We build equipment to order, about ten of these a year, each for a single customer. Surveyors who fly from unmanned sites need an outdoor docking station that shelters and charges one fixed-wing VTOL drone.

1. Aircraft: 2,460 mm span, 1,235 mm long without its propellers, 455 mm high, up to 15 kg, landing at 3 g. It stands on two legs, 184 mm over their outer faces, and on a fin skid 807 mm behind them. Its belly is 107 mm off the ground.
2. The station stands beside a narrow track. The aircraft comes and goes with its nose along the station's long side. It lands within 250 mm of the middle and 10° of that heading.
3. Shut: at most 3.0 m long, 2.2 m wide and 1.65 m high. Open: at most 4.1 m wide, with nothing more than 400 mm above the landing surface.
4. Landing surface at most 1.1 m up, so that staff can reach the aircraft.
5. Shut within two minutes of touchdown, in wind up to 10 m/s. Rain stays off the parked aircraft and the air round it is tempered.
6. Charging at 50 V and 10 A through the legs' outer faces.
7. One 230 V, 16 A outlet, at most 2,200 W. If the mains fails it still finishes a cycle, and nothing falls or drifts without power.
8. Electrical enclosures and motors to IP55.
9. It works unattended. Nothing moves while a person is within 1 m of a moving part, and emergency stops are in reach on both long sides and one end.
10. At most 650 kg empty, rolled by hand on hard ground, then levelled.
11. We are a small metal fabrication shop. We have no moulds or casting patterns, and two fitters with a hoist assemble each station. A damaged panel or drive must be replaceable on site.

# The design

**What the aircraft asks for**

1. **Loads.** Landing puts 15 × 9.81 × 3 = 441 N on the deck, taken as 450 N. Sliding the aircraft at a friction of 0.5 takes 15 × 9.81 × 0.5 = 74 N. On an open roof shell, a 10 m/s wind gives about 0.5 × 1.225 × 10² × 1.5 = 92 Pa.

2. **Turn the aircraft before stowing it.** Housed as it lands, with its wings across, it needs more than its span of 2.46 m, against a limit of 2.2 m. A turntable lays the wings lengthwise, and the shut station is 1.89 m wide.

3. **Split the roof along the middle.** A single lid could open only about 99° before its own eave met the ground. Its far eave would then stand 1.86 m high, 0.9 m above the landing surface. Two shells, parked 81.5° open, top out near 1.27 m, which is 320 mm above it.

4. **Lower the deck.** The landing surface is at 950 mm and sinks 190 mm to stow. Fixed at the low level, it would leave the open shells 510 mm above it. Fixed at the high level, with the same room over the tail, the roof would grow from 1.49 to 1.68 m. Both break a limit.

**Catching a badly placed landing**

5. **Four bars on a flat deck.** Funnels would have to be 500 mm across, and the legs are only 184 mm apart. Instead, opposed bars close along and across the deck, 640 mm each. The end bars bring the aircraft roughly into place. The side bars centre the legs and the fin between ramped acetal buffers, then the end bars finish.

6. **Bar drive.** Each pair has one 24 V worm gear motor, two shafts and two toothed belts. Opposite bars are clamped to opposite runs, so they close evenly on the middle. The drive is rated at 150 N against the 74 N needed, and its current is limited to about 200 N for the sake of fingers. The bars are 25 × 12 × 2 mm tube, so that two tiers pass under the belly.

7. **Turntable.** The disc is 970 mm across, so both legs and the skid stand on it. The aircraft's inertia is about 15 × 2.46² / 12 = 7.6 kg m². Reaching 10°/s in half a second takes 2.7 N m, and the drive is rated at 60 N m. A 100 W servo works through 100:1 and a 22:132 gear pair, on a 400 mm slewing ring.

**Raising the deck level**

8. **Four chained screws.** A scissor with 1 m arms, folded into the 257 mm under the stowed deck, would need 2,000 / tan 15° ≈ 7.5 kN of push. Four Tr24×5 screws lift straight. The moving deck is estimated at 124 kg, so with the aircraft it weighs 1.36 kN against 2 kN rated. At 20 mm/s the screws turn at 240 rpm, and the 400 W servo with its 10:1 gear at 2,400 rpm. The thread's 4° lead angle is below its friction angle, so the deck stays put unpowered. Four 20 mm rods take side loads.

**Swinging and sealing the shells**

9. **One drive per shell.** Linear actuators on 150 mm cranks would need 2.7 kN at each end and would have to be kept in step. A torque tube turns both ends from one motor.
   - Need: a shell with its shaft is estimated at 78 kg, with a moment of about 400 N m. Wind adds 92 Pa × 2.64 m × 1.35 m × 0.67 m ≈ 220 N m. The drive is rated at 800 N m.
   - Motor: 1800:1 in the reducer and 2:1 in the chain give 5°/s at 3,000 rpm. The output is 800 × 0.087 = 70 W from a 400 W servo, which leaves ample room for worm losses.
   - Chain: 800 / 0.105 = 7.6 kN in 16B chain. The reducer's extended bearing is rated for 12 kN overhung.
   - Worm and brake hold the shell.

10. **Unequal shells.** The near ridge is 61 mm higher than the far one and carries a lip over it. An upstand makes the far ridge a gutter that drains at the gables, outside the walls. The far shell therefore shuts first.

11. **Structure.** The body is welded S235 tube: 50 × 50 × 2 mm at the base, 50 × 25 × 1.5 mm above. The shells are 5052 trusses lined with 1 mm skins, because their weight sets the roof torque. The deck frame is slotted extrusion, which keeps the bars' rails free of welding distortion. Slotted holes in its infill panels let the shaft bearings shift to tension the belts.

**Power and people**

12. **Electrics.** Mains enters a cabinet behind a gasketed hatch with a padlockable isolator. A 48 V, 20 Ah battery holds 960 Wh. Shutting the station at 1 kW uses under 30 Wh. At 90% efficiency the supply, charger and climate unit together would draw 1,500 / 0.9 + 600 = 2,267 W, which is 67 W too much. The controller therefore never closes both load relays: charger and climate unit take turns of a quarter of an hour, and charging takes about twice as long.

13. **Guarding.** Two scanners under the floor look out 100 mm above the ground, past the four levelling stems and three cables. At that height ISO 13855 asks 1,160 mm plus 1.6 m per second of stopping, so a field 1.2 m beyond the open shells would leave 0.025 s. It is set to 1.6 m, and its farthest corner is 4.9 m away, within their 5 m. They and three stop buttons drop the drives' contactor. Nobody on the deck is seen, so a field broken with the roof open locks the drives until someone has looked and turned a key switch, at the cost of a visit. So does power that returns with the roof open, since the scanners were blind without it. The roof counts as open unless the shut sensors of both shells are on. The switch comes in the box and is mounted outside the field, in view of the whole station. Its lead leaves through the floor.

**Making ten a year**

- Tube and extrusion: sawn and drilled. Welded tubes are pinned in a jig by their rivet holes.
- Plates, trusses and skins: laser cut, and folded where needed. Louvres are formed on a turret press.
- Hubs, stubs, pegs and rod feet: turned.
- Stub keyways: cut after welding, so that both ends line up.
- Bought: gear motors, bearings, chains, belts, profile rails, slewing ring, screws, switchgear, seals.
- Leads to the deck hang in loops. The charge leads' coils lie in a trough beside a belt.

**Assembly and service**

1. Weld and coat the frame, fit the floor and stand it on its dollies.
2. Fit the roof shafts and drives, then the lift.
3. Fit floor equipment and cabinet.
4. Build the deck frame aside and lower it onto the beams. Add turntable, joists, deck sheets and bars.
5. Screw the service cover to its panel, rivet on the walls, then fit pegs and hatch.
6. Rivet each shell up on the bench, hoist it over its hubs and bolt it on. It comes off the same way.

The near front bay's panel has an opening of 1,084 × 232 mm to the front of the lift and the floor units. Left open, it would let in rain and outside air, and a child could crawl in where no scanner looks. A cover with ten screws closes it. The cover ends 11 mm below the shut shell's skirt, so it comes off with the roof shut.

**Check against the brief**

- Aircraft and 3 g landing: it fits. The front wing tip clears the gable's folded edge by only 12 mm, against 112 mm at the rear, because the deck stands 50 mm forward. Landing to be tested, and whether squaring centres the aircraft well enough for those 12 mm.
- Landing scatter: met on geometry if the rear propeller stops clear of the end bars. Upright, its lower blade hangs 13 mm into their path. Can the buyer's aircraft park it level? Sliding and squaring to be tested.
- Shut size: met, 2.72 m over the pegs × 1.89 × 1.49 m. With castors swung outward it is about 1.93 m wide.
- Open: met, 3.67 m at the stops and 320 mm above the deck.
- Landing height: met, 950 mm.
- Two minutes: met at rated speeds. Bars in and out take 39 s, turning 9 s, lowering and contacting 16 s, the shells 33 s: about 97 s. The other 23 s have to cover the sounder before each start and the drives' ramps, to be timed.
- Wind: met by calculation for the roof drives, 620 of 800 N m. The shaft drives from the rear, so the front of a shell can lag by about 26 mm. The aircraft turns with the bars open, so its grip on the disc in that wind has to be worked out and tested.
- Rain and tempered air: to be tested, the air also while the climate unit rests for the charger's turns.
- Charging: 10 A charger, 15 A contacts. At 200 N an end bar would bend about 16 mm, but it has only 8 mm of travel left once its contact reaches the leg, so contact pressure is to be worked out and tested.
- 2,200 W: met by calculation. At 90% efficiency the supply draws 1,000 / 0.9 + 600 = 1,711 W with the climate unit, or 1,500 / 0.9 = 1,667 W with the charger. Even at 70% these are 2,029 and 2,143 W.
- Mains failure: met for a cycle, as shutting takes under 30 of 960 Wh. With the battery flat too, the roof has no hand release. This stays open: must the buyer be able to open it then? That would take a hand crank and a hand release for the brake on each roof drive.
- Holding without power: met for roof, lift and turntable, which have brakes. The bars have only their worm gears, to be tested.
- IP55: to be tested on cabinet, motors and floor units. The body itself is not sealed.
- People: to be tested. The field leaves (1,600 - 1,160) / 1,600 = 0.275 s for stopping, less the scanners' measuring error. The stopping time, their response included, has to stay within that. The lock after a broken field, and after power returns, is to be tested too.
- Emergency stops: missed on the long sides while the roof is open. The open shells reach more than 0.8 m out in front of the side buttons, and only the button on the end stays in reach. Each shell needs another, on the face that turns outward as it opens, in series with that side's button. Its seat in the roof truss has to be worked out, and so has a lead that passes the end wall and bears 81.5° of turning at the pivot in every cycle.
- Mass: estimated at 485 to 555 kg, to be weighed. Sixteen 70 kg castors carry 1,120 kg. Rolling by hand and levelling are to be tested.
- Shop limits: met. No piece made for the station is moulded or cast, and the hoist lifts the deck frame and the shells.
- Repair on site: to be tested. Panels come off by drilling out their rivets, but an end wall only after both shells and their hubs. How each drive comes out has still to be worked out.

**No release without stop buttons on the shells**

The model that follows doesn't have these two buttons and their leads yet. They hold up its release.

design.py (build123d, millimetres) builds the pieces and their assembly, and ends with product, the parts list, where each made piece names the folder of its shop programs. Its other words: bodies: what moves as one, the first standing still; joins: how the copies of a body hold; joints: a tree, each at 0 in the pose drawn; stops: copies that meet at the end of a range; couples: gears, screws, belts and cables; cables: drawn only; order: each copy with the way it comes from, and how far; show: about six seconds of the product at work; set: formed after fitting; prop: only held or worked on; bends: pressed aside as the other moves; carries: the load of its use; yearly: how many are made in a year; spec: the ratings, loads, sizes and flows of such a product; drives: what moves each axis; tools: tool points with their payload. Part 1 of 5:

FILE: design.py
"""Clamshell docking station for a fixed-wing VTOL drone.

x runs along the roof pivots with the louvres at -x, y across with the taller, near shell at -y.
Two shells swing on chain-driven torque tubes. Four screws lift a deck with four centring bars and a turntable.
"""
import math
from collections import namedtuple
from functools import cache

from build123d import *


# ---------------------------------------------------------------- body
FRAME_L, FRAME_W, RIM_Z = 2500, 1740, 950
BASE_Z, BASE = 170, 50  # underside and side of the base tubes
BASE_TOP, BASE_MID = BASE_Z + BASE, BASE_Z + BASE / 2
RAIL_T, RAIL_H = 25, 50  # rails and posts above the base
BASE_TUBE = {"type": "box", "w": BASE, "h": BASE, "wall": 2, "r": 4}
RAIL_TUBE = {"type": "box", "w": RAIL_T, "h": RAIL_H, "wall": 1.5, "r": 3}
TOP_RAIL_Z, SIDE_RAIL_Z, END_RAIL_Z = RIM_Z - RAIL_H / 2, 660, 723
UPRIGHT_Y, REAR_CROSS_X = 408, 1075
WALL_T, WALL_W, WALL_Z = 1.5, 1700, (160, 946)
FLOOR_T = 1
PANEL_X, PANEL_W = FRAME_L / 4, FRAME_L / 2 - 4
RIVET_D, RIVET_HOLE, PANEL_HOLE = 4.8, 4.9, 6  # sheets on the welded frame have play
TOP_ROW_Z, LOW_ROW_Z, UPRIGHT_ROW_Z, POST_ROWS_Z = 914, 205, 671, (440, 660, 777)
END_TOP_ROW = [204 * k for k in range(-4, 5)]
END_LOW_ROW = [y for y in END_TOP_ROW if y]
PANEL_TOP_ROW, PANEL_LOW_ROW, PANEL_MID_ROW = [200 * k for k in range(-3, 4)], (-600, -200, 200, 600), (-510, 510)
LOUVRE_Y, LOUVRE_W, LOUVRE_Z = 240, 200, (233, 497)
LOUVRE_PLATE, LOUVRE_FOOT, LOUVRE_RIVET = (240, 292), 52, 80  # hidden margin and foot
SLAT_L, SLAT_W, SLAT_H, SLAT_PITCH, SLATS, SLAT_Z = 196, 14, 6, 18.5, 13, 265
MAINS_Z, GROMMET_HOLE, GLAND_HOLE = 245, 15, 16.2
PEG_D, PEG_L, PEG_SLEEVE_D = 25, 110, 14
HATCH = [(-362, 183), (362, 183), (362, 357), (70, 645), (-70, 645), (-362, 357)]
HATCH_HEART, HATCH_BORDER, HATCH_RIB, HATCH_T = [(-90, 330), (90, 330), (0, 485)], 28, 22, 3
HATCH_SCREWS = [(s * y, z) for y, z in ((348, 240), (348, 350), (205, 492), (62, 631)) for s in (-1, 1)]
SILL_SCREWS, RIVET_NUT_HOLE = [(s * y, 197) for y in (85, 255) for s in (-1, 1)], 7  # along the hatch's lower edge, into the base rail
GASKET_W, GASKET_T, GASKET_GAP = 18, 6, 4
HATCH_OPENING = [(-290, 235), (290, 235), (290, 389), (70, 606), (-70, 606), (-290, 389)]
FITTING_D, FITTING_PITCH, FITTING_HOLE, PANEL_FITTING = 22, 1.5, 22.3, (400, 430)  # IEC 60947-5-1 hole; on a side panel it lies under the shut shell's skirt
HATCH_STOP, HATCH_ANTENNA, HATCH_BOSS = (0, 580), (105, 495), 80  # where no shell ever covers them
HATCH_EARTH, WALL_EARTH = (0, 360), (-230, 560)
FOOT_X, FOOT_Y, FOOT = 1195, 830, (110, 80, 12)
DOLLY, DOLLY_Z, CASTOR_GRID, CASTOR_D, STEM_L = (200, 215, 6), 62, (72, 80), 50, 120
DRAIN_D, DRAINS = 20, [(-800, 420), (800, 420)]
SCANNER, SCANNER_Y, SCANNER_SCREW = (80, 80, 95), 50, 25  # under the floor
SCANNER_ENTRY, NETWORK_ENTRY = (-330, SCANNER_Y), (900, 620)  # grommets in the floor

# ---------------------------------------------------------------- shells: (inward, up) from the pivot, as shut
PIVOT_Y, PIVOT_Z, OPEN, FULL_OPEN = 735, 337, 81.5, 88
SHELL_X = 1320  # outer face of the ends
TRUSS_T, SKIN_T, INNER_T, HUB_PLATE_T, BAY_T = 3, 1, 2, 8, 2
TRUSS_R, TRUSS_FLANGE = 4, 28
MEET = PIVOT_Y - 2
APEX, KNEE = (MEET, 400), (-210, 420)
HUB_OUTLINE = [KNEE, (-210, 0), (-19, -192), (138, -192), APEX]
Roof = namedtuple("Roof", "ridge crown eave rivets")
NEAR = Roof((MEET, 1131), (152, 1152), (-210, 856), (3, 2, 2, 2, 3))
FAR = Roof((MEET, 1070), (585, 1078), (-210, 804), (3, 1, 3, 2, 3))
HUB_RIVETS = (1, 0, 0, 4, 3)  # between the corners of the hub plate
HUB_RIBS = [((0, 0), APEX), ((330, 33), KNEE), ((0, 0), (-168, 420)), ((0, 0), (70, -192)), ((0, 0), (-115, -96))]
HUB_DISC, HUB_RIB, TRUSS_RIB, BORDER, RIVET_INSET, LINING_INSET = 120, 36, 30, 42, 22, 8
INSIDE_X = SHELL_X - TRUSS_T - SKIN_T - INNER_T
BAY_L, BAY_INSET, BAY_FLANGE, BAY_BORDER = 2 * INSIDE_X / 3, TRUSS_T + 0.3, 33, 35
SKIRT_END, SKIRT_LIP = 180, 20  # lower edge of the roof sheet, clear of the body's corner
SKIN_COLUMNS, SKIN_SIDE, SKIN_ROW, SEAM = (-390, -130, 130, 390), 407, 20, 6
RIDGE_LEG, RIDGE_X, LIP_L, LIP_ANGLE = 45, SHELL_X - TRUSS_FLANGE - 2, 48, 30
PEG_Z = PIVOT_Z + APEX[1] - 15.7  # the slanted edges land on the pegs
COVER_W, COVER_T, UPSTAND_H, GABLE_TAPE = 50, 1.5, 16, (20, 6)
ROOF_RIB_T, ROOF_RIB_DEEP = 4, (36, 72)  # at its ends and at the crease
DOG_AT, DOG_D, DOG_L = (411, 119), 25, 38  # meets the open stop

# ---------------------------------------------------------------- roof drive
SHAFT_D, TUBE_D, TUBE_WALL = 50, 60, 3
KEY_W, KEY_H, KEY_SEAT, KEY_TOP = 14, 9, 5.5, 28.8  # DIN 6885 for a 50 shaft
HUB_KEY_L, SPROCKET_KEY_L = 45, 70  # in opposed pairs: 80 and 109 MPa on their flanks at 800 N m, 40 at most from the shell's weight
END_FLOAT = 3  # takes up the length of the welded frame and shaft
PLATE_T, DRIVE_PLATE_X, FRONT_PLATE_X = 6, REAR_CROSS_X + BASE / 2, -FRAME_L / 2 + BASE
Unit = namedtuple("Unit", "bore length width bolts hole flange housing ring start end grub")
UCFL210 = Unit(50, 197, 115, 157, 19, 16, 40, 62.5, 3, 54.6, 10)
UCFL204 = Unit(20, 113, 60, 90, 12, 12, 25.5, 30, 2.3, 33.3, 6)
KFL000 = Unit(10, 60, 36, 45, 7, 5.5, 11.5, 18, 1, 17, 4)
REAR_SHOULDER, FRONT_SHOULDER = DRIVE_PLATE_X + PLATE_T + UCFL210.start, FRONT_PLATE_X + PLATE_T + UCFL210.end + END_FLOAT
HUB_FACE = INSIDE_X - HUB_PLATE_T
STUB_END, PLUG_L, COLLAR_L = HUB_FACE - 1, 70, 30
HUB_FLANGE, HUB_BOSS, HUB_L, HUB_PCD, HUB_NUT = (140, 12), 80, 48, 112, (14, 20)
HUB_KEY_X = HUB_FACE - HUB_L + 1 + HUB_KEY_L / 2
Chain = namedtuple("Chain", "pitch roller inside plate height pin width")
CHAIN_16B, CHAIN_08B = Chain(25.4, 15.88, 17.02, 7, 21, 8.3, 36.1), Chain(12.7, 8.51, 7.75, 3, 11.8, 4.5, 17)  # ISO 606
ROOF_TEETH, ROOF_LINKS, ROOF_CHAIN_X = (26, 13), 36, 1180
TARGET_R = 85  # the limit sensors see a screw head on the large sprocket
REDUCER_PILOT, REDUCER_PCD, REDUCER_NOSE = 95, 145, (88, 60)  # the nose holds taper roller bearings, close behind the pinion
ROOF_TAKE_UP, DRAW_BOLT_X = (-2, 8), 34  # the reducer slides in slots, drawn by a bolt

# ---------------------------------------------------------------- lift
DECK_X, STOWED = -50, 190
LIFT_TRAVEL, LIFT_OVER = 215, 5  # to the hard stops; at the lower one the stowed wing is 14 above the rim
LIFT_TEETH, SIDE_SPAN, VEE_SPAN, VEE_ANGLE = 16, 60 * CHAIN_08B.pitch, 51 * CHAIN_08B.pitch, 22.5
SCREW_X, LIFT_Y = SIDE_SPAN / 2, VEE_SPAN * math.cos(math.radians(VEE_ANGLE))
LIFT_MOTOR_X = DECK_X + SCREW_X + VEE_SPAN * math.sin(math.radians(VEE_ANGLE))
SCREW_D, SCREW_LEAD, SCREW_TOP = 24, 5, 690
ROD_X, ROD_D, ROD_SEAT, ROD_FOOT, ROD_FOOT_PCD = 500, 20, 50, (70, 11, 40), 56
PAD_T, BRIDGE_T, BRIDGE, SPROCKET_L = 10, 6, (150, 100, 105), 28
PAD_TOP = BASE_TOP + PAD_T
LEVELS = [PAD_TOP + UCFL204.end + k * SPROCKET_L for k in range(3)]
BEAM, NUT_L, BUSH_L, FLANGE_T, FLANGE_BOLT = 60, 47, 42, 12, 22
BEAM_TUBE = {"type": "box", "w": BEAM, "h": BEAM, "wall": 3, "r": 4}
SENSOR_L, SENSOR_POST_Y = 60, 520
SHOE_D, SHOE_CORE, SHOE_BORE, SHOE_GROOVE, SHOE_L, SHOE_POST_D = 45, 40, 26, 17, 102, 25  # the rims guide the link plates; the pins, also the connecting link's, pass over them
SHOE_ARM, SHOE_SLOT, SHOE_FROM_SCREW = (220, 40, 6), 70, {"side": 80, "vee": 140}  # the slot takes up a pitch of chain

# ---------------------------------------------------------------- deck: x from its centre
DECK, DECK_Z, SHEET_T = 1660, 950, 3
PROFILE, SLOT_W, SLOT_LIP, POST_L = 30, 6.2, 2.2, 160
EDGE, RAIL_L = (DECK - PROFILE) / 2, DECK - 2 * PROFILE
TIER_TOP = DECK_Z - SHEET_T
DECK_LOW = TIER_TOP - 2 * PROFILE - POST_L
DECK_MID, BEAM_LOW = (TIER_TOP + DECK_LOW) / 2, DECK_LOW - BEAM
INFILL_T, INFILL_GRIP, BELT_TAKE_UP = 6, 9.2, 3
SHEET_EDGE, SHEET_FLANGE, DRAIN_GRID, DRAIN_HOLE = 790, 24, (64, 80), 6
JOIST_X, JOIST_L, INNER_JOIST_AT, CROSS_BEAM_X = 660, 1560, 520, 230
SHEET_SCREWS = [(s * x, y) for x, y in ((JOIST_X, 240), (INNER_JOIST_AT, 30), (260, INNER_JOIST_AT)) for s in (-1, 1)]  # sunk flush, so that no foot catches
CROSS_BEAM_TUBE = {"type": "box", "w": 30, "h": 60, "wall": 3, "r": 4}
BAR_TUBE = {"type": "box", "w": 25, "h": 12, "wall": 2, "r": 2.5}
BAR_PARK, BAR_TRAVEL, BLOCK_L, BLOCK_W, BLOCK_H = 770, 640, 130, 35, {"end": 58, "side": 43}  # the side bars pass 4 above the lifting eyes
BLOCK_END = EDGE - 20
BLOCK_MID = BLOCK_END - BLOCK_L / 2
STOP_L = 2 * (BLOCK_END - BLOCK_L - BAR_TRAVEL)
GUIDE, CARRIAGE, CARRIAGE_GRID, CARRIAGE_SPAN = (12, 8), (45.4, 27, 13), 20, 64  # miniature profile rail 12 with long carriages
STRAP_AT, STRAP_W, STRAP_T, STRAP_FOOT, STRAP_SCREW_Z = BLOCK_END - BLOCK_L + 22, 36, 5, 48, 28
SHAFT_AT, BELT_AT, BELT_Z = 750, 770, {"end": DECK_MID + 36, "side": DECK_MID - 36}
BELT_SHAFT_D, BELT_SHAFT_FLAT, PULLEY_TEETH, BELT_PITCH, PULLEY_OD, BELT_W, BELT_T = 10, 4.5, 20, 5, 30.7, 15, 1.7
CLAMP, CLAMP_GRID, BAR_MOTOR_PLATE_T, BAR_MOTOR_PCD = (76, 32, 8), (28, 11), 4, 46
TROUGH, TROUGH_WALLS, TROUGH_SCREW_X, TROUGH_EXIT = (1340, 30), (26, 110), 480, (BAR_TRAVEL / 2, 46)
PAD_Y = 290
CONTACT_X, FIN_X, CONTACT_L, CONTACT_DEEP, FIN_DEEP = -425, 380, 90, 40, 117  # along a bar, where the legs and the fin come
PAD_RAMP, BUFFER_T = 70, 10  # a leg slides up either end
DISC_D, DISC_T = 970, 5  # reaches past the round seam, so that both feet and the fin stand on it
DISC_SEAM, DISC_WINDOW, HONEY_X, HONEY_CELL, HONEY_WEB, GRILLE_T = (670, 2.5, 0.5), (-235, 50), -115, 40, 5, 3
DISC_RAMP, DISC_RIB_L, DISC_SCREW_X = (8, 2), 860, 400  # the ramp leads the feet in over the gap
RING_D, RING_H, RING_PCD, TABLE_PLATE_T = (280, 340, 400), 25, (310, 372), 5
MODULE, WHEEL_TEETH, PINION_TEETH, GEAR_T, BACKLASH = 3, 132, 22, 12, 0.25
GEAR_SPAN = MODULE * (WHEEL_TEETH + PINION_TEETH) / 2
RING_Z = DECK_LOW + CROSS_BEAM_TUBE["h"] + TABLE_PLATE_T
WHEEL_Z = RING_Z + RING_H + 2
DISC_Z = DECK_Z - DISC_T
GRILLE_Z = DISC_Z - PROFILE - GRILLE_T
PILLAR_D, PILLAR_L, PILLAR_STUD, PILLAR_ANGLES = 16, GRILLE_Z - WHEEL_Z - GEAR_T, 24, (60, 120, 240, 300)
TABLE_SENSORS, TABLE_MOTOR_PCD, TABLE_MOTOR_PILOT, JUNCTION_Y = [(0, 115), (-115, 0)], 52, 35, 240

# ---------------------------------------------------------------- electrics
CABINET, CABINET_X, CABINET_RIVET_Y = (600, 400, 194.5), REAR_CROSS_X - BASE / 2, 280
TAPE_W, TAPE_T = 15, 8
DIN_Z, DIN_L, DIN_SCREW_Y, BOARD_Z, DRIVE_Z, DRIVE_SCREW = 455, 430, 207, 340, 310, 66  # every screw lies behind the hatch's opening
POWER_D, SIGNAL_D, EARTH_STUD = 9, 4.5, (-140, 330)
DRIVES_Y, SERVO_DRIVE = {"near roof": -262, "turntable": -208, "lift": 208, "far roof": 262}, (50, 110, 130)
SIGNAL_ENTRIES, DECK_ENTRY = {"near open": -75, "near shut": -50, "lift low": -25, "lift high": 0, "far shut": 25, "far open": 50}, 75
RAIL_ENTRIES = {"floor units": (-115, 570), "earth": (-50, 570), "mains": (-14, 570), "bus": (14, 570), "near stop": (80, 540), "far stop": (105, 540), "near scanner": (80, 565), "far scanner": (105, 565),
                "sounder": (92, 590), "reset": (112, 590), "network": (156, 550)}
ENTRIES = RAIL_ENTRIES | {name: (y, 425) for name, y in DRIVES_Y.items()} | {name: (y, 250) for name, y in {**SIGNAL_ENTRIES, "deck": DECK_ENTRY}.items()}
POWER_ENTRIES = (*DRIVES_Y, "floor units", "bus", "deck")
LANES = {"mains": -240, "floor units": -175, "turntable": -140, "bus": -105, "near scanner": -70, "deck": 75, "far scanner": 110, "lift low": 145, "lift high": 180, "far stop": 240}  # along the floor
CLIP_REACH = 14
Device = namedtuple("Device", "y wide deep")
DIN_DEVICES = {"Control converter": Device(-160.5, 55, 110), "Load relays": Device(-115, 36, 72), "Surge protector": Device(-79, 36, 72), "Mains breaker": Device(-43, 36, 72), "Isolator": Device(0, 50, 72),
               "Contactor": Device(47.5, 45, 90), "Safety relay": Device(92.5, 45, 110), "Router": Device(156.5, 83, 74)}
BOARD_LINKS = {"drives": -70, "relays": -45, "supply": 0, "safety": 45, "router": 70}  # the sockets along the board's upper edge
TERMINAL_ROW = 38
BOARD, BOARD_HOLES, STANDOFF_L = (190, 110, 1.6), (60, 50), 10
EQUIPMENT_Y, BEARER_GAUGE, EQUIPMENT_RAIL = 200, 22, {"type": "angle", "w": 40, "h": 40, "wall": 4}
EQUIPMENT_X = {"Climate unit": -1060, "Backup battery": -870, "Power supply": -700, "Aircraft charger": -550}
BATTERY, SUPPLY, CHARGER = (160, 330, 170), (130, 330, 70), (120, 330, 80)


# ================================================================ features that the pieces share
Bore = namedtuple("Bore", "at along d depth tap blind sink pitch", defaults=(False, False, 0, None))
Stock = namedtuple("Stock", "section length holes mitre", defaults=((), 0))
Bend = namedtuple("Bend", "start end angle radius")
Blank = namedtuple("Blank", "sketch thickness bends base")
COARSE = {3: 0.5, 4: 0.7, 5: 0.8, 6: 1, 8: 1.25, 10: 1.5, 12: 1.75, 16: 2}
X, Y, Z = Vector(1, 0, 0), Vector(0, 1, 0), Vector(0, 0, 1)
UPWARD = (Align.CENTER, Align.CENTER, Align.MIN)
CUT = Mode.SUBTRACT
SINK = 2.24  # a countersink for ISO 10642, in diameters
BOTH = (-1, 1)


def facing(at, way, across=None):
    """The place at a point whose z axis points this way."""
    return Location(Plane(origin=at, x_dir=across, z_dir=way))


def polar(radius, degrees):
    return radius * math.cos(math.radians(degrees)), radius * math.sin(math.radians(degrees))


def bolt_circle(diameter, count, start=0):
    return [polar(diameter / 2, start + 360 * k / count) for k in range(count)]


def boss(d, z0, z1, at=(0, 0), mode=Mode.ADD):
    with Locations((*at, z0)):
        Cylinder(d / 2, z1 - z0, align=UPWARD, mode=mode)


def pin(d, at, way, length, mode=Mode.ADD):
    with Locations(facing(at, way)):
        Cylinder(d / 2, length, align=UPWARD, mode=mode)


def block(xs, ys, zs, mode=Mode.ADD):
    with Locations((min(xs), min(ys), min(zs))):
        Box(abs(xs[1] - xs[0]), abs(ys[1] - ys[0]), abs(zs[1] - zs[0]), align=Align.MIN, mode=mode)


def circles(points, d):
    with Locations(*points):
        Circle(d / 2, mode=CUT)


def slots(points, d, travel):
    """Slots along x in which a hole can move from one end of its travel to the other."""
    with Locations(*[(x + sum(travel) / 2, y) for x, y in points]):
        SlotCenterToCenter(travel[1] - travel[0], d, mode=CUT)


def pitch_of(hole):
    return hole.pitch or COARSE[hole.d]


def drill(holes):
    """Drilled, tapped and countersunk holes. A blind thread is drilled three pitches deeper, to a point."""
    tools = []
    for hole in holes:
        plane = Plane(origin=hole.at, z_dir=hole.along)
        tools.append(Solid.make_cylinder(hole.d / 2, hole.depth, plane))
        if hole.blind:
            core, deep = (hole.d - pitch_of(hole)) / 2, hole.depth + 3 * pitch_of(hole)
            tools += [Solid.make_cylinder(core, deep, plane), Solid.make_cone(core, 0, 0.6 * core, plane.offset(deep))]
        if hole.sink:
            tools.append(Solid.make_cone(hole.sink / 2, 0, hole.sink / 2, plane))
    if tools:
        add(tools, mode=CUT)


def through(points, d, thickness, **words):
    """Holes through a plate that lies on z = 0."""
    return [Bore((x, y, thickness), (0, 0, -1), d, thickness, **words) for x, y in points]


def lathe(profile):
    """Revolves (radius, z) corners about z."""
    with BuildSketch(Plane.XZ) as half:
        with BuildLine():
            Polyline(*profile, close=True)
        make_face()
    revolve(half.sketch, Axis.Z)


def cross_section(section):
    with BuildSketch() as cut:
        kind, wall = section["type"], section.get("wall")
        if kind == "box":
            RectangleRounded(section["w"], section["h"], section["r"])
            RectangleRounded(section["w"] - 2 * wall, section["h"] - 2 * wall, section["r"] - wall, mode=CUT)
        elif kind == "rect":
            Rectangle(section["w"], section["h"])
        elif kind == "angle":
            Rectangle(section["w"], wall, align=Align.MIN)
            Rectangle(wall, section["h"], align=Align.MIN)
        elif kind == "polygon":
            Polygon(*section["outline"], align=None)
            Circle(section["core"] / 2, mode=CUT)
        else:
            Circle(section["d"] / 2)
            if wall:
                Circle(section["d"] / 2 - wall, mode=CUT)
    return cut.sketch


def sawn(stock):
    """A length of stock along x about the origin, with its holes. Mitres leave the -y side long."""
    with BuildPart() as bar:
        extrude(Plane.YZ * cross_section(stock.section), stock.length / 2, both=True)
        for end in BOTH if stock.mitre else ():
            corner = (end * stock.length / 2, -stock.section["w"] / 2, 0)
            split(bisect_by=Plane(origin=corner, z_dir=(end, math.tan(math.radians(stock.mitre)), 0)), keep=Keep.BOTTOM)
        drill(stock.holes)
    return bar.part


def inset(corners, by):
    """A counter-clockwise outline with each edge moved inward, all alike or each by its own distance."""
    by = by if isinstance(by, (list, tuple)) else [by] * len(corners)
    edges = []
    for a, b, distance in zip(corners, corners[1:] + corners[:1], by):
        way = (Vector(b) - Vector(a)).normalized()
        edges.append((Vector(a) + Z.cross(way) * distance, way))
    met = [p + u * ((q - p).cross(v).Z / u.cross(v).Z) for (p, u), (q, v) in zip(edges[-1:] + edges[:-1], edges)]
    return [(p.X, p.Y) for p in met]


def between(a, b, count):
    return [(a[0] + (b[0] - a[0]) * k / (count + 1), a[1] + (b[1] - a[1]) * k / (count + 1)) for k in range(1, count + 1)]


def strip(a, b, left, right):
    """Counter-clockwise corners of a band along a line, from `right` to `left` of it."""
    side = Z.cross((Vector(b) - Vector(a)).normalized())
    return [(p.X, p.Y) for p in (Vector(a) - side * right, Vector(b) - side * right, Vector(b) + side * left, Vector(a) + side * left)]


def windows(opening, ribs, width, radius, disc=0, heart=None):
    """What a truss leaves open between its border and its ribs, with round corners."""
    with BuildSketch() as cut:
        Polygon(*opening, align=None)
        for a, b in ribs:
            Polygon(*strip(a, b, width / 2, width / 2), align=None, mode=CUT)
        if disc:
            Circle(disc / 2, mode=CUT)
        if heart:
            Polygon(*heart, align=None, mode=CUT)
    return Sketch([face.fillet_2d(radius, face.vertices()) for face in cut.faces() if face.area > 12 * radius**2])


def k_factor(radius, t):
    return 0.38 if radius <= t else 0.43 if radius <= 3 * t else 0.5


def allowance(angle, radius, t):
    return math.radians(abs(angle)) * (radius + k_factor(radius, t) * t)


def fold(blank):
    """Sheet metal: folds a flat blank along its bend lines, outward from the face that stays flat."""
    t, flat, strips = blank.thickness, blank.sketch.face(), []
    zones = []
    for bend in blank.bends:
        width, way = allowance(bend.angle, bend.radius, t), (Vector(bend.end) - Vector(bend.start)).normalized()
        zones.append(Face(Wire.make_polygon(strip(Vector(bend.start) - way * 0.2, Vector(bend.end) + way * 0.2, width / 2, width / 2))))
        strips += [(bend, way, width, face) for face in (flat & zones[-1]).faces()]
    panels = Sketch([flat]).cut(*zones).faces()
    todo, solids = [(next(p for p in panels if p.is_inside(blank.base)), Location())], []
    while todo:
        panel, place = todo.pop()
        solids.append(Solid.extrude(panel, Z * t).moved(place))
        for zone in list(strips):
            bend, way, width, face = zone
            for out in (Z.cross(way), way.cross(Z)):
                root = face.center() - out * (width / 2)
                if panel.is_inside(root - out * 0.1):
                    half = way * (face.area / width / 2)
                    hinge = Axis(root + Z * (t + bend.radius if bend.angle > 0 else -bend.radius), out.cross(Z) * math.copysign(1, bend.angle))
                    edge = Face(Wire.make_polygon([root - half, root + half, root + half + Z * t, root - half + Z * t]))
                    solids.append(Solid.revolve(edge, abs(bend.angle), hinge).moved(place))
                    turn = Pos(hinge.position) * Location(Vector(), hinge.direction, abs(bend.angle)) * Pos(-hinge.position - out * width)
                    todo.append((next(p for p in panels if p.is_inside(root + out * (width + 0.1))), place * turn))
                    strips.remove(zone)
    return solids[0].fuse(*solids[1:], tol=1e-4).clean()


def folded(blank, holes=()):
    with BuildPart() as sheet:
        add(fold(blank))
        drill(holes)
    return sheet.part


def pan(outline, depths, t, radius, way, relief=1):
    """The blank and bends of an outline with square flanges: one outside depth an edge, 0 for none."""
    floor, width, bends = inset(outline, [radius + t if d else 0 for d in depths]), allowance(90, radius, t), []
    with BuildSketch() as blank:
        Polygon(*floor, align=None)
        for a, b, depth in zip(floor, floor[1:] + floor[:1], depths):
            if depth:
                gap = (Vector(b) - Vector(a)).normalized() * relief
                a, b = Vector(a) + gap, Vector(b) - gap
                Polygon(*strip(a, b, 0, width + depth - radius - t), align=None)
                bends.append(Bend(*strip(a, b, 0, width / 2)[:2], 90 * way, radius))
    return blank.sketch, bends


def oblong(x0, x1, y0, y1):
    return [(x0, y0), (x1, y0), (x1, y1), (x0, y1)]


def pitch_radius(chain, teeth):
    return chain.pitch / 2 / math.sin(math.pi / teeth)


def chain_lay(chain, teeth, span):
    """The slope of the runs in degrees, and one run, the wrap round the second sprocket and the whole loop in pitches."""
    slope = math.asin((pitch_radius(chain, teeth[0]) - pitch_radius(chain, teeth[1])) / span)
    run, wrap = span * math.cos(slope) / chain.pitch, teeth[1] * (0.5 - slope / math.pi)
    return math.degrees(slope), run, wrap, 2 * run + wrap + teeth[0] * (0.5 + slope / math.pi)


def chain_span(chain, teeth, links):
    span = links * chain.pitch / 3
    for _ in range(12):
        span += (links - chain_lay(chain, teeth, span)[3]) * chain.pitch / 2
    return span


ROOF_SPAN = chain_span(CHAIN_16B, ROOF_TEETH, ROOF_LINKS)
REDUCER_Y = PIVOT_Y - ROOF_SPAN
LIFT_CROSS_X = (DECK_X - SCREW_X, DECK_X + SCREW_X)


# ================================================================ frame: welded steel tube
def face_holes(section, points, d=RIVET_HOLE):
    """Holes in a tube's outer wall, at (along, up) from its middle."""
    return [Bore((x, -section["w"] / 2, z), (0, 1, 0), d, section["wall"]) for x, z in points]


def deck_holes(section, xs, side, d=RIVET_HOLE):
    """Holes in a tube's top (1) or bottom (-1) wall."""
    return [Bore((x, 0, side * section["h"] / 2), (0, 0, -side), d, section["wall"]) for x in xs]


def both_panels(row):
    return [s * PANEL_X + x for s in BOTH for x in row]


FLOOR_SIDE_ROW, FLOOR_END_ROW, FLOOR_CROSS_Y = (-1000, -500, 0, 500, 1000), (100, 500), 100
LOUVRE_ROW = [s * LOUVRE_Y + k * LOUVRE_RIVET for s in BOTH for k in BOTH]
POST_MID, UPRIGHT_MID = (BASE_TOP + RIM_Z - RAIL_H) / 2, (BASE_TOP + END_RAIL_Z - RAIL_H / 2) / 2
EQUIPMENT_MID = (FRONT_PLATE_X + LIFT_CROSS_X[0] - BASE / 2) / 2
LIFT_SENSOR_Z = (BEAM_LOW - STOWED, BEAM_LOW)
SCANNER_SCREWS_Y = [SCANNER_Y + s * SCANNER_SCREW for s in BOTH]

BASE_SIDE_RAIL = Stock(BASE_TUBE, FRAME_L, face_holes(BASE_TUBE, [(x, LOW_ROW_Z - BASE_MID) for x in both_panels(PANEL_LOW_ROW)]) + deck_holes(BASE_TUBE, FLOOR_SIDE_ROW, -1), 45)
BASE_END_RAIL = Stock(BASE_TUBE, FRAME_W, face_holes(BASE_TUBE, [(y, LOW_ROW_Z - BASE_MID) for y in END_LOW_ROW]) + deck_holes(BASE_TUBE, [s * y for s in BOTH for y in FLOOR_END_ROW], -1) + deck_holes(BASE_TUBE, LOUVRE_ROW, 1)
                      + face_holes(BASE_TUBE, [(y, z - BASE_MID) for y, z in SILL_SCREWS], RIVET_NUT_HOLE), 45)
CROSS_MEMBER = Stock(BASE_TUBE, FRAME_W - 2 * BASE, deck_holes(BASE_TUBE, (-FLOOR_CROSS_Y, FLOOR_CROSS_Y), -1) + deck_holes(BASE_TUBE, (-CABINET_RIVET_Y, CABINET_RIVET_Y, *[y + CLIP_REACH for y in LANES.values()]), 1)
                     + [hole for wall, d in ((-1, 5.5), (1, 9.5)) for hole in deck_holes(BASE_TUBE, [s * y for s in BOTH for y in SCANNER_SCREWS_Y], wall, d)]
                     + deck_holes(BASE_TUBE, [s * LIFT_Y + k * UCFL204.bolts / 2 for s in BOTH for k in BOTH], 1, 13))  # room for the lift bearings' bolts
SPINE = Stock(BASE_TUBE, REAR_CROSS_X - LIFT_CROSS_X[1] - BASE, deck_holes(BASE_TUBE, [0], -1))  # vented
REAR_TIE = Stock(BASE_TUBE, FRAME_L / 2 - BASE - DRIVE_PLATE_X, deck_holes(BASE_TUBE, [0], -1))  # braces a drive plate and shuts the gap under its guard
TOP_SIDE_RAIL = Stock(RAIL_TUBE, FRAME_L, face_holes(RAIL_TUBE, [(x, TOP_ROW_Z - TOP_RAIL_Z) for x in both_panels(PANEL_TOP_ROW)]), 45)
TOP_END_RAIL = Stock(RAIL_TUBE, FRAME_W, face_holes(RAIL_TUBE, [(y, TOP_ROW_Z - TOP_RAIL_Z) for y in END_TOP_ROW]), 45)
FRAME_POST = Stock(RAIL_TUBE, RIM_Z - RAIL_H - BASE_TOP, face_holes(RAIL_TUBE, [(z - POST_MID, 0) for z in POST_ROWS_Z]))
MID_SIDE_RAIL = Stock(RAIL_TUBE, FRAME_L / 2 - 2 * RAIL_H, face_holes(RAIL_TUBE, [(x, 0) for x in PANEL_MID_ROW]))
MID_END_RAIL = Stock(RAIL_TUBE, FRAME_W - 2 * RAIL_T, [Bore((0, -RAIL_T / 2, PEG_Z - END_RAIL_Z), (0, 1, 0), PEG_SLEEVE_D, RAIL_T)])
PEG_SLEEVE = Stock({"type": "tube", "d": PEG_SLEEVE_D, "wall": 2.5}, RAIL_T)  # keeps the peg's screw from crushing the rail
UPRIGHT = Stock(RAIL_TUBE, END_RAIL_Z - RAIL_H / 2 - BASE_TOP, face_holes(RAIL_TUBE, [(UPRIGHT_ROW_Z - UPRIGHT_MID, 0)]))
OPEN_STOP = Stock({"type": "rect", "w": 16, "h": 40}, SHELL_X - TRUSS_FLANGE - FRAME_L / 2 - 3)  # on a corner post, behind the shell's end
EQUIPMENT_BEARER = Stock(EQUIPMENT_RAIL, 2 * (EQUIPMENT_MID - FRONT_PLATE_X), [Bore((x - EQUIPMENT_MID, BEARER_GAUGE, 0), (0, 0, 1), 6, EQUIPMENT_RAIL["wall"], True) for x in EQUIPMENT_X.values()])
SENSOR_POST = Stock({"type": "rect", "w": 8, "h": 30}, SCREW_TOP - BASE_TOP + 2, [Bore((z - (SCREW_TOP + 2 + BASE_TOP) / 2, -4, 0), (0, 1, 0), 12, 8, True, pitch=1) for z in LIFT_SENSOR_Z])


def make_base_side_rail():
    return sawn(BASE_SIDE_RAIL)


def make_base_end_rail():
    return sawn(BASE_END_RAIL)


def make_cross_member():
    return sawn(CROSS_MEMBER)


def make_spine():
    return sawn(SPINE)


def make_rear_tie():
    return sawn(REAR_TIE)


def make_top_side_rail():
    return sawn(TOP_SIDE_RAIL)


def make_top_end_rail():
    return sawn(TOP_END_RAIL)


def make_frame_post():
    return sawn(FRAME_POST)


def make_mid_side_rail():
    return sawn(MID_SIDE_RAIL)


def make_mid_end_rail():
    return sawn(MID_END_RAIL)


def make_peg_sleeve():
    return sawn(PEG_SLEEVE)


def make_upright():
    return sawn(UPRIGHT)


def make_open_stop():
    return sawn(OPEN_STOP)


def make_equipment_bearer():
    return sawn(EQUIPMENT_BEARER)


def make_sensor_post():
    return sawn(SENSOR_POST)


FOOT_PLATE_HOLES = through([(0, 0)], 12, FOOT[2], tap=True)


def make_foot_plate():
    with BuildPart() as plate:
        with BuildSketch():
            RectangleRounded(FOOT[0] - 12, FOOT[1] - 12, 6)
        extrude(amount=FOOT[2])
        drill(FOOT_PLATE_HOLES)
    return plate.part


CASTORS = [(i * CASTOR_GRID[0], k * CASTOR_GRID[1]) for i in BOTH for k in BOTH]


def make_dolly_plate():
    with BuildPart() as plate:
        with BuildSketch():
            RectangleRounded(DOLLY[0], DOLLY[1], 12)
            circles(CASTORS, 11)
            circles([(0, 0)], 13)
        extrude(amount=DOLLY[2])
    return plate.part


ROD_FOOT_SCREWS = bolt_circle(ROD_FOOT_PCD, 3)
LIFT_PAD_HOLES = through([(0, s * UCFL204.bolts / 2) for s in BOTH], 10, PAD_T, tap=True) + through([(ROD_X - SCREW_X + x, y) for x, y in ROD_FOOT_SCREWS], 6, PAD_T, tap=True)


def make_lift_pad():  # carries a screw's bearing and a guide rod
    reach = ROD_X - SCREW_X + 42
    with BuildPart() as pad:
        with BuildSketch() as outline:
            Polygon((-34, -62), (34, -62), (reach, -38), (reach, 38), (34, 62), (-34, 62), align=None)
            fillet(outline.vertices(), 8)
        extrude(amount=PAD_T)
        drill(LIFT_PAD_HOLES)
    return pad.part


def make_shoe_arm():  # a chain shoe slides in its slot
    long, wide, thick = SHOE_ARM
    with BuildPart() as arm:
        with BuildSketch():
            with Locations(((long - wide) / 2, 0)):
                RectangleRounded(long, wide, 6)
            slots([(0, 0)], 13, (0, SHOE_SLOT))
        extrude(amount=thick)
    return arm.part


LIFT_MOTOR_PILOT, LIFT_MOTOR_SCREWS = 80, bolt_circle(100, 4, 45)
BRIDGE_HOLES = through(LIFT_MOTOR_SCREWS, 6, BRIDGE_T, tap=True)


def motor_bridge_blank():
    long, wide, high = BRIDGE
    sketch, bends = pan(oblong(-long / 2, long / 2, -wide / 2, wide / 2), (0, high, 0, high), BRIDGE_T, 8, -1, relief=0)
    with BuildSketch() as blank:
        add(sketch)
        circles([(0, 0)], LIFT_MOTOR_PILOT + 0.4)
    return Blank(blank.sketch, BRIDGE_T, bends, (50, 0))


def make_motor_bridge():
    return folded(motor_bridge_blank(), BRIDGE_HOLES)


PLATE_LOW, PLATE_TOP, PLATE_OUT = BASE_Z + 6 - PIVOT_Z, 125, -(FRAME_W / 2 - BASE - 2 - PIVOT_Y)
BEARING_BOLTS = [(0, s * UCFL210.bolts / 2) for s in BOTH]
REDUCER_SCREWS = bolt_circle(REDUCER_PCD, 4, 45)
ROOF_SENSORS = [polar(TARGET_R, s * FULL_OPEN / 2) for s in BOTH]
PLATE_IN, PLATE_EAR, LEDGE_Z, LEDGE = ROOF_SPAN + 76, PIVOT_Y - FRAME_W / 2 + 9, PLATE_TOP + 20, 50
GUARD_SCREWS, GUARD_SCREW_X, GUARD_DROP, EARTH_SCREW = (-60, ROOF_SPAN + 30), 35, 254, (95, -97)
DRIVE_RIBS = (ROOF_SPAN - 76, PLATE_IN - PLATE_T)


def drive_plate_holes(hand):
    ledge = [Bore((x, LEDGE_Z, GUARD_SCREW_X if hand > 0 else PLATE_T - GUARD_SCREW_X), (0, -1, 0), 5, PLATE_T, True) for x in GUARD_SCREWS]
    return through(ROOF_SENSORS, 12, PLATE_T, tap=True, pitch=1) + ledge + through([EARTH_SCREW] * (hand > 0), 6, PLATE_T, tap=True)


def drive_plate_blank(hand):  # holds the rear bearing and the reducer, x inward from the pivot
    step = BASE_TOP + 6 - PIVOT_Z
    outline = [(PLATE_OUT, PLATE_LOW), (PLATE_IN, PLATE_LOW), (PLATE_IN, LEDGE_Z), (PLATE_EAR, LEDGE_Z), (PLATE_EAR, step), (PLATE_OUT, step)]
    sketch, bends = pan(outline, (0, 0, LEDGE, 0, 0, 0), PLATE_T, 8, hand, relief=0)
    with BuildSketch() as blank:
        add(sketch)
        circles([(0, 0)], TUBE_D + 6)
        circles(BEARING_BOLTS, 17.5)
        slots([(ROOF_SPAN, 0)], REDUCER_PILOT + 0.4, ROOF_TAKE_UP)
        slots([(ROOF_SPAN + x, y) for x, y in REDUCER_SCREWS], 11, ROOF_TAKE_UP)
    return Blank(blank.sketch, PLATE_T, bends, (ROOF_SPAN / 2, -110))


def make_near_drive_plate():
    return folded(drive_plate_blank(1), drive_plate_holes(1))


def make_far_drive_plate():
    return folded(drive_plate_blank(-1), drive_plate_holes(-1))


def make_drive_rib():  # one on each side of the reducer takes the chain's tilting moment to the ledge and the cross member
    deep, top, snipe = LEDGE - PLATE_T, LEDGE_Z - PLATE_T, 10
    with BuildPart() as rib:
        with BuildSketch():
            Polygon((0, PLATE_LOW), (deep, PLATE_LOW), (deep, top), (snipe, top), (0, top - snipe), align=None)
            circles([(DRAW_BOLT_X - PLATE_T, 0)], 11)
        extrude(amount=PLATE_T)
    return rib.part


def chain_guard_blank(side):  # lies on a drive plate's ledge, x from that plate, y from the pivot; notched round the corner post
    deep, post, notch = FRAME_L / 2 - DRIVE_PLATE_X - 4, FRAME_L / 2 - RAIL_H - DRIVE_PLATE_X - 3, PIVOT_Y - FRAME_W / 2 + RAIL_T + 3
    corners = [(deep, PLATE_IN + 4), (1, PLATE_IN + 4), (1, PLATE_EAR), (post, PLATE_EAR), (post, notch), (deep, notch)]
    if side > 0:
        corners = [(x, -y) for x, y in corners[1::-1] + corners[:1:-1]]
    sketch, bends = pan(corners, (GUARD_DROP, 0, 0, 0, 0, 0), WALL_T, WALL_T, -1, relief=0)
    with BuildSketch() as blank:
        add(sketch)
        circles([(GUARD_SCREW_X, -side * y) for y in GUARD_SCREWS], 6)
        Polygon(*oblong(0, LEDGE, *sorted(-side * y for y in (PLATE_IN, PLATE_IN + 2 * GUARD_DROP))), align=None, mode=CUT)  # here the rib is the guard, and the draw bolt stays in reach
    return Blank(blank.sketch, WALL_T, bends, (deep / 2, 0))


def make_near_chain_guard():
    return folded(chain_guard_blank(-1))


def make_far_chain_guard():
    return folded(chain_guard_blank(1))


def make_front_bearing_plate():
    with BuildPart() as plate:
        with BuildSketch() as outline:
            Polygon((PLATE_OUT, PLATE_LOW), (140, PLATE_LOW), (50, PLATE_TOP - 12), (PLATE_OUT, PLATE_TOP - 12), align=None)
            fillet(outline.vertices(), 6)
            circles([(0, 0)], TUBE_D + 6)
            circles(BEARING_BOLTS, 17.5)
        extrude(amount=PLATE_T)
    return plate.part


# ================================================================ floor, walls, louvres, hatch
FLOOR_RIVETS = ([(x, (FRAME_W - BASE) / 2) for x in FLOOR_SIDE_ROW] + [(s * (FRAME_L - BASE) / 2, y) for s in BOTH for y in FLOOR_END_ROW]
                + [(x, FLOOR_CROSS_Y) for x in (*LIFT_CROSS_X, REAR_CROSS_X)])
END_RIVETS = [(y, TOP_ROW_Z) for y in END_TOP_ROW] + [(s * UPRIGHT_Y, UPRIGHT_ROW_Z) for s in BOTH] + [(y, LOW_ROW_Z) for y in END_LOW_ROW]
REAR_RIVETS = [(y, z) for y, z in END_RIVETS if z > LOW_ROW_Z or abs(y) > HATCH[1][0]]
PANEL_RIVETS = ([(x, TOP_ROW_Z) for x in PANEL_TOP_ROW] + [(s * (PANEL_X - RAIL_H / 2), z) for s in BOTH for z in POST_ROWS_Z]
                + [(x, SIDE_RAIL_Z) for x in PANEL_MID_ROW] + [(x, LOW_ROW_Z) for x in PANEL_LOW_ROW])


def make_floor_pan():
    with BuildPart() as floor:
        with BuildSketch():
            Polygon(*oblong(-FRAME_L / 2 + 2, FRAME_L / 2 - 2, 0.5, FRAME_W / 2 - 2), align=None)
            with Locations(*[(s * (FOOT_X + 10), FOOT_Y + 10) for s in BOTH]):
                RectangleRounded(FOOT[0] + 24, FOOT[1] + 24, 8, mode=CUT)
            circles(FLOOR_RIVETS + [(LIFT_CROSS_X[0], y) for y in SCANNER_SCREWS_Y], PANEL_HOLE)
            circles(DRAINS, DRAIN_D)
            circles([SCANNER_ENTRY, NETWORK_ENTRY], GROMMET_HOLE)
        extrude(amount=FLOOR_T)
    return floor.part


def end_wall(rivets):
    with BuildSketch() as wall:
        Polygon(*oblong(-WALL_W / 2, WALL_W / 2, *WALL_Z), align=None)
        circles(rivets, PANEL_HOLE)
        circles([(0, PEG_Z)], 9)
        circles([(s * PIVOT_Y, PIVOT_Z) for s in BOTH], SHAFT_D + 4)
    return wall.sketch


def make_front_wall():
    with BuildPart() as wall:
        with BuildSketch():
            add(end_wall(END_RIVETS))
            with Locations(*[(s * LOUVRE_Y, sum(LOUVRE_Z) / 2) for s in BOTH]):
                RectangleRounded(LOUVRE_W, LOUVRE_Z[1] - LOUVRE_Z[0], 2, mode=CUT)
        extrude(amount=WALL_T)
    return wall.part


def make_rear_wall():
    with BuildPart() as wall:
        with BuildSketch():
            add(end_wall(REAR_RIVETS))
            add(windows(HATCH_OPENING, [], 0, 12), mode=CUT)
            circles(HATCH_SCREWS + [WALL_EARTH], 6.4)
            circles(SILL_SCREWS, RIVET_NUT_HOLE)
        extrude(amount=WALL_T)
    return wall.part


def make_side_panel():
    with BuildPart() as panel:
        with BuildSketch():
            Polygon(*oblong(-PANEL_W / 2, PANEL_W / 2, *WALL_Z), align=None)
            circles(PANEL_RIVETS, PANEL_HOLE)
            circles([PANEL_FITTING], FITTING_HOLE)
        extrude(amount=WALL_T)
    return panel.part


SERVICE_COVER, SERVICE_LAP = oblong(-566, 566, 226, 506), 24  # ends below the shut shell's skirt
SERVICE_SCREWS = [(277 * k, z) for k in range(-2, 3) for z in (238, 494)]


def make_service_panel():
    with BuildPart() as panel:
        with BuildSketch():
            Polygon(*oblong(-PANEL_W / 2, PANEL_W / 2, *WALL_Z), align=None)
            add(windows(inset(SERVICE_COVER, SERVICE_LAP), [], 0, 12), mode=CUT)
            circles(PANEL_RIVETS, PANEL_HOLE)
            circles(SERVICE_SCREWS, 6.4)
        extrude(amount=WALL_T)
    return panel.part


def make_service_cover():
    with BuildPart() as cover:
        with BuildSketch() as outline:
            Polygon(*SERVICE_COVER, align=None)
            fillet(outline.vertices(), 6)
            circles(SERVICE_SCREWS, 5.5)
        extrude(amount=WALL_T)
    return cover.part


HATCH_HANDLE = (DIN_DEVICES["Isolator"].y, DIN_Z)


def hatch_holes():
    circles(HATCH_SCREWS + SILL_SCREWS, 5.5)
    circles([HATCH_STOP, HATCH_HANDLE], FITTING_HOLE)
    circles([HATCH_EARTH], 6.4)


def make_hatch_skin():
    with BuildPart() as skin:
        with BuildSketch():
            Polygon(*inset(HATCH, 1), align=None)
            hatch_holes()
            circles([HATCH_ANTENNA], FITTING_HOLE)
        extrude(amount=SKIN_T)
    return skin.part


def make_hatch_gasket():  # sponge tape along the line of the screws, squeezed by a third
    with BuildPart() as gasket:
        with BuildSketch():
            Polygon(*inset(HATCH, (HATCH_BORDER - GASKET_W) / 2), align=None)
            Polygon(*inset(HATCH, (HATCH_BORDER + GASKET_W) / 2), align=None, mode=CUT)
            circles(HATCH_SCREWS, 6)
            circles(SILL_SCREWS, 10.5)
        extrude(amount=GASKET_T)
    return gasket.part


def make_hatch_truss():
    ribs = [rib for s in BOTH for rib in (((s * 60, 340), (s * 350, 198)), ((s * 20, 395), (s * 225, 495)))]
    with BuildPart() as truss:
        with BuildSketch() as outline:
            Polygon(*HATCH, align=None)
            fillet(outline.vertices(), 4)
            add(windows(inset(HATCH, HATCH_BORDER), ribs, HATCH_RIB, 4, heart=HATCH_HEART), mode=CUT)
            with Locations(HATCH_HANDLE, HATCH_STOP):  # seats of the isolator's handle and the stop button
                Circle(HATCH_BOSS / 2)
            with Locations((HATCH_STOP[0], HATCH_STOP[1] + HATCH_BOSS / 4)):
                Rectangle(HATCH_BOSS, HATCH_BOSS / 2)
            hatch_holes()
        extrude(amount=HATCH_T)
    return truss.part


SLAT_ROWS = [SLAT_Z - BASE_TOP + k * SLAT_PITCH for k in range(SLATS)]
LOUVRE_RIVET_Y = WALL_T * 2 - allowance(90, WALL_T, WALL_T) - (BASE / 2 - 2 * WALL_T)


def louvre_blank():  # y up from the base rail
    wide, high = LOUVRE_PLATE
    sketch, bends = pan(oblong(-wide / 2, wide / 2, 0, high), (LOUVRE_FOOT, 0, 0, 0), WALL_T, WALL_T, -1, relief=0)
    with BuildSketch() as blank:
        add(sketch)
        circles([(s * LOUVRE_RIVET, LOUVRE_RIVET_Y) for s in BOTH], RIVET_HOLE)
        circles([(0, MAINS_Z - BASE_TOP)], GLAND_HOLE)
    return Blank(blank.sketch, WALL_T, bends, (0, high - 5))


def hood(z):
    """One louvre's form, standing on z and open along its lower edge."""
    a, b, c, d = [(x, y, z) for x, y in oblong(-SLAT_L / 2, SLAT_L / 2, -SLAT_W / 2, SLAT_W / 2)]
    left, right = [(s * (SLAT_L / 2 - SLAT_H), -SLAT_W / 2, z + SLAT_H) for s in BOTH]
    sides = [(d, c, b, a), (a, b, right, left), (b, c, right), (c, d, left, right), (d, a, left)]
    return Solid(Shell([Face(Wire.make_polygon(side)) for side in sides])).fix()

def make_louvre():
    with BuildPart() as louvre:
        add(fold(louvre_blank()))
        with Locations(*[(0, y) for y in SLAT_ROWS]):
            add(hood(WALL_T))
            add(hood(0), mode=CUT)
    return louvre.part


PEG_HOLES = [Bore((0, 0, 0), (0, 0, 1), 8, 18, True, True)]


def make_peg():
    with BuildPart() as peg:
        Cylinder(PEG_D / 2, PEG_L, align=UPWARD)
        chamfer(peg.edges().filter_by(GeomType.CIRCLE), 1)
        drill(PEG_HOLES)
    return peg.part


CABINET_BACK = CABINET_X + WALL_T
CABINET_RIVETS = [(REAR_CROSS_X, s * CABINET_RIVET_Y) for s in BOTH] + [((FRAME_L - BASE) / 2, s * (LOUVRE_Y - LOUVRE_RIVET)) for s in BOTH]
CABINET_SCREWS = [(s * DIN_SCREW_Y, DIN_Z) for s in BOTH] + [(y, DRIVE_Z + s * DRIVE_SCREW) for y in DRIVES_Y.values() for s in BOTH]
BOARD_SCREWS = [(i * BOARD_HOLES[0], k * BOARD_HOLES[1]) for i in (-1.5, -0.5, 0.5, 1.5) for k in BOTH]


def cabinet_blank():  # a deep tray, open toward the hatch; its corner seams are caulked
    wide, high, deep = CABINET
    sketch, bends = pan(oblong(-wide / 2, wide / 2, BASE_TOP, BASE_TOP + high), [deep] * 4, WALL_T, WALL_T, 1, relief=1.5)
    root = BASE_TOP + 4 * WALL_T - allowance(90, WALL_T, WALL_T) + CABINET_X
    with BuildSketch() as blank:
        add(sketch)
        circles([(y, root - x) for x, y in CABINET_RIVETS], RIVET_HOLE)
        circles(CABINET_SCREWS, 3.3)
        circles([(y, BOARD_Z + z) for y, z in BOARD_SCREWS], 4.2)
        circles([at for name, at in ENTRIES.items() if name != "mains"], GROMMET_HOLE)
        circles([ENTRIES["mains"]], GLAND_HOLE)
        circles([EARTH_STUD], 6)
    return Blank(blank.sketch, WALL_T, bends, (0, DIN_Z))


def make_cabinet():
    return folded(cabinet_blank())


def make_cabinet_seal():  # foam tape on the rear wall, which the cabinet's rim squeezes by a third
    rim = oblong(-CABINET[0] / 2 - 6, CABINET[0] / 2 + 6, BASE_TOP, BASE_TOP + CABINET[1] + 6)
    with BuildPart() as tape:
        with BuildSketch():
            Polygon(*rim, align=None)
            Polygon(*inset(rim, TAPE_W), align=None, mode=CUT)
        extrude(amount=-TAPE_T)
    return tape.part


def make_controller_board():
    with BuildPart() as board:
        with BuildSketch():
            Rectangle(BOARD[0], BOARD[1])
            circles(BOARD_SCREWS, 3.2)
        extrude(amount=BOARD[2])
    return board.part


# ================================================================ shell ends: outer truss, white skin, inner truss, hub plate
def truss_outline(roof):
    return [APEX, roof.ridge, roof.crown, roof.eave, KNEE]


def end_outline(roof):
    return [APEX, roof.ridge, roof.crown, roof.eave, *HUB_OUTLINE[1:4]]


def ring_of_rivets(outline, counts):
    """The rivets at an outline's corners, and a list for each edge of those between."""
    corners = inset(outline, RIVET_INSET)
    return corners, [between(a, b, count) for a, b, count in zip(corners, corners[1:] + corners[:1], counts)]


def truss_rivets(roof):
    corners, edges = ring_of_rivets(truss_outline(roof), roof.rivets)
    return corners + sum(edges, [])


def hub_rivets():
    corners, edges = ring_of_rivets(HUB_OUTLINE, HUB_RIVETS)
    return corners + sum(edges, [])


@cache
def truss_windows(roof):
    opening = inset(truss_outline(roof), BORDER)
    return windows(opening, [(APEX, roof.eave), (roof.ridge, KNEE)], TRUSS_RIB, 10)


@cache
def hub_windows():
    return windows(inset(HUB_OUTLINE, BORDER + 3), HUB_RIBS, HUB_RIB, 14, disc=HUB_DISC)


def end_truss_blank(roof, hand):
    sketch, bends = pan(inset(truss_outline(roof), [0, 0, 0, 0, 0.3]), [TRUSS_FLANGE] * 4 + [0], TRUSS_T, TRUSS_R, -hand)
    with BuildSketch() as blank:
        add(sketch)
        add(truss_windows(roof), mode=CUT)
        circles(truss_rivets(roof), RIVET_HOLE)
    return Blank(blank.sketch, TRUSS_T, bends, inset(truss_outline(roof), 32)[1])


def hub_cover_blank(hand):  # its slanted outer edge has no flange: the hub passes there when the shell is lifted off
    sketch, bends = pan(inset(HUB_OUTLINE, [0, 0, 0, 0, 0.3]), [TRUSS_FLANGE, 0, TRUSS_FLANGE, TRUSS_FLANGE, 0], TRUSS_T, TRUSS_R, -hand)
    with BuildSketch() as blank:
        add(sketch)
        add(hub_windows(), mode=CUT)
        circles(hub_rivets(), RIVET_HOLE)
    return Blank(blank.sketch, TRUSS_T, bends, (0, 0))


def make_near_rear_end_truss():
    return folded(end_truss_blank(NEAR, 1))


def make_near_front_end_truss():
    return folded(end_truss_blank(NEAR, -1))


def make_far_front_end_truss():
    return folded(end_truss_blank(FAR, 1))


def make_far_rear_end_truss():
    return folded(end_truss_blank(FAR, -1))


def make_right_hub_cover():
    return folded(hub_cover_blank(1))


def make_left_hub_cover():
    return folded(hub_cover_blank(-1))


HUB_SCREWS, HUB_SEAT = bolt_circle(HUB_PCD, 6, 30), HUB_FLANGE[0] + 10


def end_lining(roof, thickness, trussed):
    with BuildPart() as lining:
        with BuildSketch() as outline:
            Polygon(*inset(end_outline(roof), LINING_INSET), align=None)
            fillet(outline.vertices(), 4)
            circles(truss_rivets(roof) + hub_rivets(), RIVET_HOLE)
            if trussed:
                add([truss_windows(roof), hub_windows()], mode=CUT)
                Circle(HUB_SEAT / 2)
                circles(HUB_SCREWS, HUB_NUT[1] + 1)
        extrude(amount=thickness)
    return lining.part


def make_near_end_skin():
    return end_lining(NEAR, SKIN_T, False)


def make_far_end_skin():
    return end_lining(FAR, SKIN_T, False)


def make_near_inner_truss():
    return end_lining(NEAR, INNER_T, True)


def make_far_inner_truss():
    return end_lining(FAR, INNER_T, True)


def hub_plate_holes(hand):  # the dog's screw is countersunk from the skin's side
    dog = Bore((*DOG_AT, HUB_PLATE_T * (hand > 0)), (0, 0, -hand), 8.4, HUB_PLATE_T, sink=8 * SINK)
    return [dog] + through(HUB_SCREWS, HUB_NUT[0], HUB_PLATE_T) + through(hub_rivets(), RIVET_HOLE, HUB_PLATE_T)


def hub_plate(hand):
    with BuildPart() as plate:
        with BuildSketch() as outline:
            Polygon(*inset(HUB_OUTLINE, [LINING_INSET] * 4 + [0]), align=None)
            fillet(outline.vertices(), 4)
            add(hub_windows(), mode=CUT)
            Circle(HUB_SEAT / 2)
        extrude(amount=HUB_PLATE_T)
        drill(hub_plate_holes(hand))
    return plate.part


def make_right_hub_plate():
    return hub_plate(1)


def make_left_hub_plate():
    return hub_plate(-1)


STOP_DOG = Stock({"type": "round", "d": DOG_D}, DOG_L, [Bore((DOG_L / 2, 0, 0), (-1, 0, 0), 8, 20, True, True)])


def make_stop_dog():
    return sawn(STOP_DOG)


def make_gable_seal():  # sponge tape on the near shell's meeting edge, which the far shell squeezes by a third
    wide, thick = GABLE_TAPE
    with BuildPart() as tape:
        block((-wide / 2, wide / 2), (MEET, MEET + thick), (APEX[1] + 5, FAR.ridge[1] - 10))
    return tape.part


# ================================================================ roof bays: one folded truss across all facets, lined with flat skins
Facet = namedtuple("Facet", "start way length flat")
Field = namedtuple("Field", "facet start end")


@cache
def facets(roof):
    """Ridge, crown and eave facets of a bay's outer face, each with where it starts in the flat; and the two creases."""
    corners = [Vector(p) for p in inset(end_outline(roof), BAY_INSET)[1:4]]
    corners.append(Vector(corners[-1].X, SKIRT_END))
    found, creases, flat = [], [], 0
    for a, b in zip(corners, corners[1:]):
        way = (b - a).normalized()
        if found:
            angle = found[-1].way.get_angle(way)
            setback, width = 2 * BAY_T * math.tan(math.radians(angle / 2)), allowance(angle, BAY_T, BAY_T)
            creases.append((flat - setback + width / 2, angle))
            flat += width - 2 * setback
        found.append(Facet(a, way, (b - a).length, flat))
        flat += (b - a).length
    return found, creases


def fields(roof):
    """The lined fields from the ridge down; the last is the skirt."""
    ridge, crown, eave = facets(roof)[0]
    knee = eave.start.Y - KNEE[1]
    return [Field(ridge, 5, ridge.length - 3), Field(crown, 3, crown.length - 3), Field(eave, 3, knee - SEAM), Field(eave, knee + SEAM, eave.length - 5)]


def skin_rivets(field):
    points = [(x, t) for t in (field.start + SKIN_ROW, field.end - SKIN_ROW) for x in SKIN_COLUMNS]
    return points + [(s * SKIN_SIDE, (field.start + field.end) / 2 + 30) for s in BOTH if field.end - field.start > 400]


def flange_rivets(roof):
    """For each facet, the rivets that join a bay's side flange to a shell end or to the next bay."""
    return ring_of_rivets(truss_outline(roof), roof.rivets)[1][1:4]


def rib_rivets(roof):
    """For each facet, the further rivets of the near shell's ribs: one by each end of a side flange."""
    def at(facet, t):
        return tuple(facet.start + facet.way * t + Z.cross(facet.way) * (RIVET_INSET - BAY_INSET))[:2]

    return [[at(f.facet, t) for t in (f.start + 60, f.end - 60)] if roof is NEAR and k < 2 else [] for k, f in enumerate(fields(roof)[:3])]
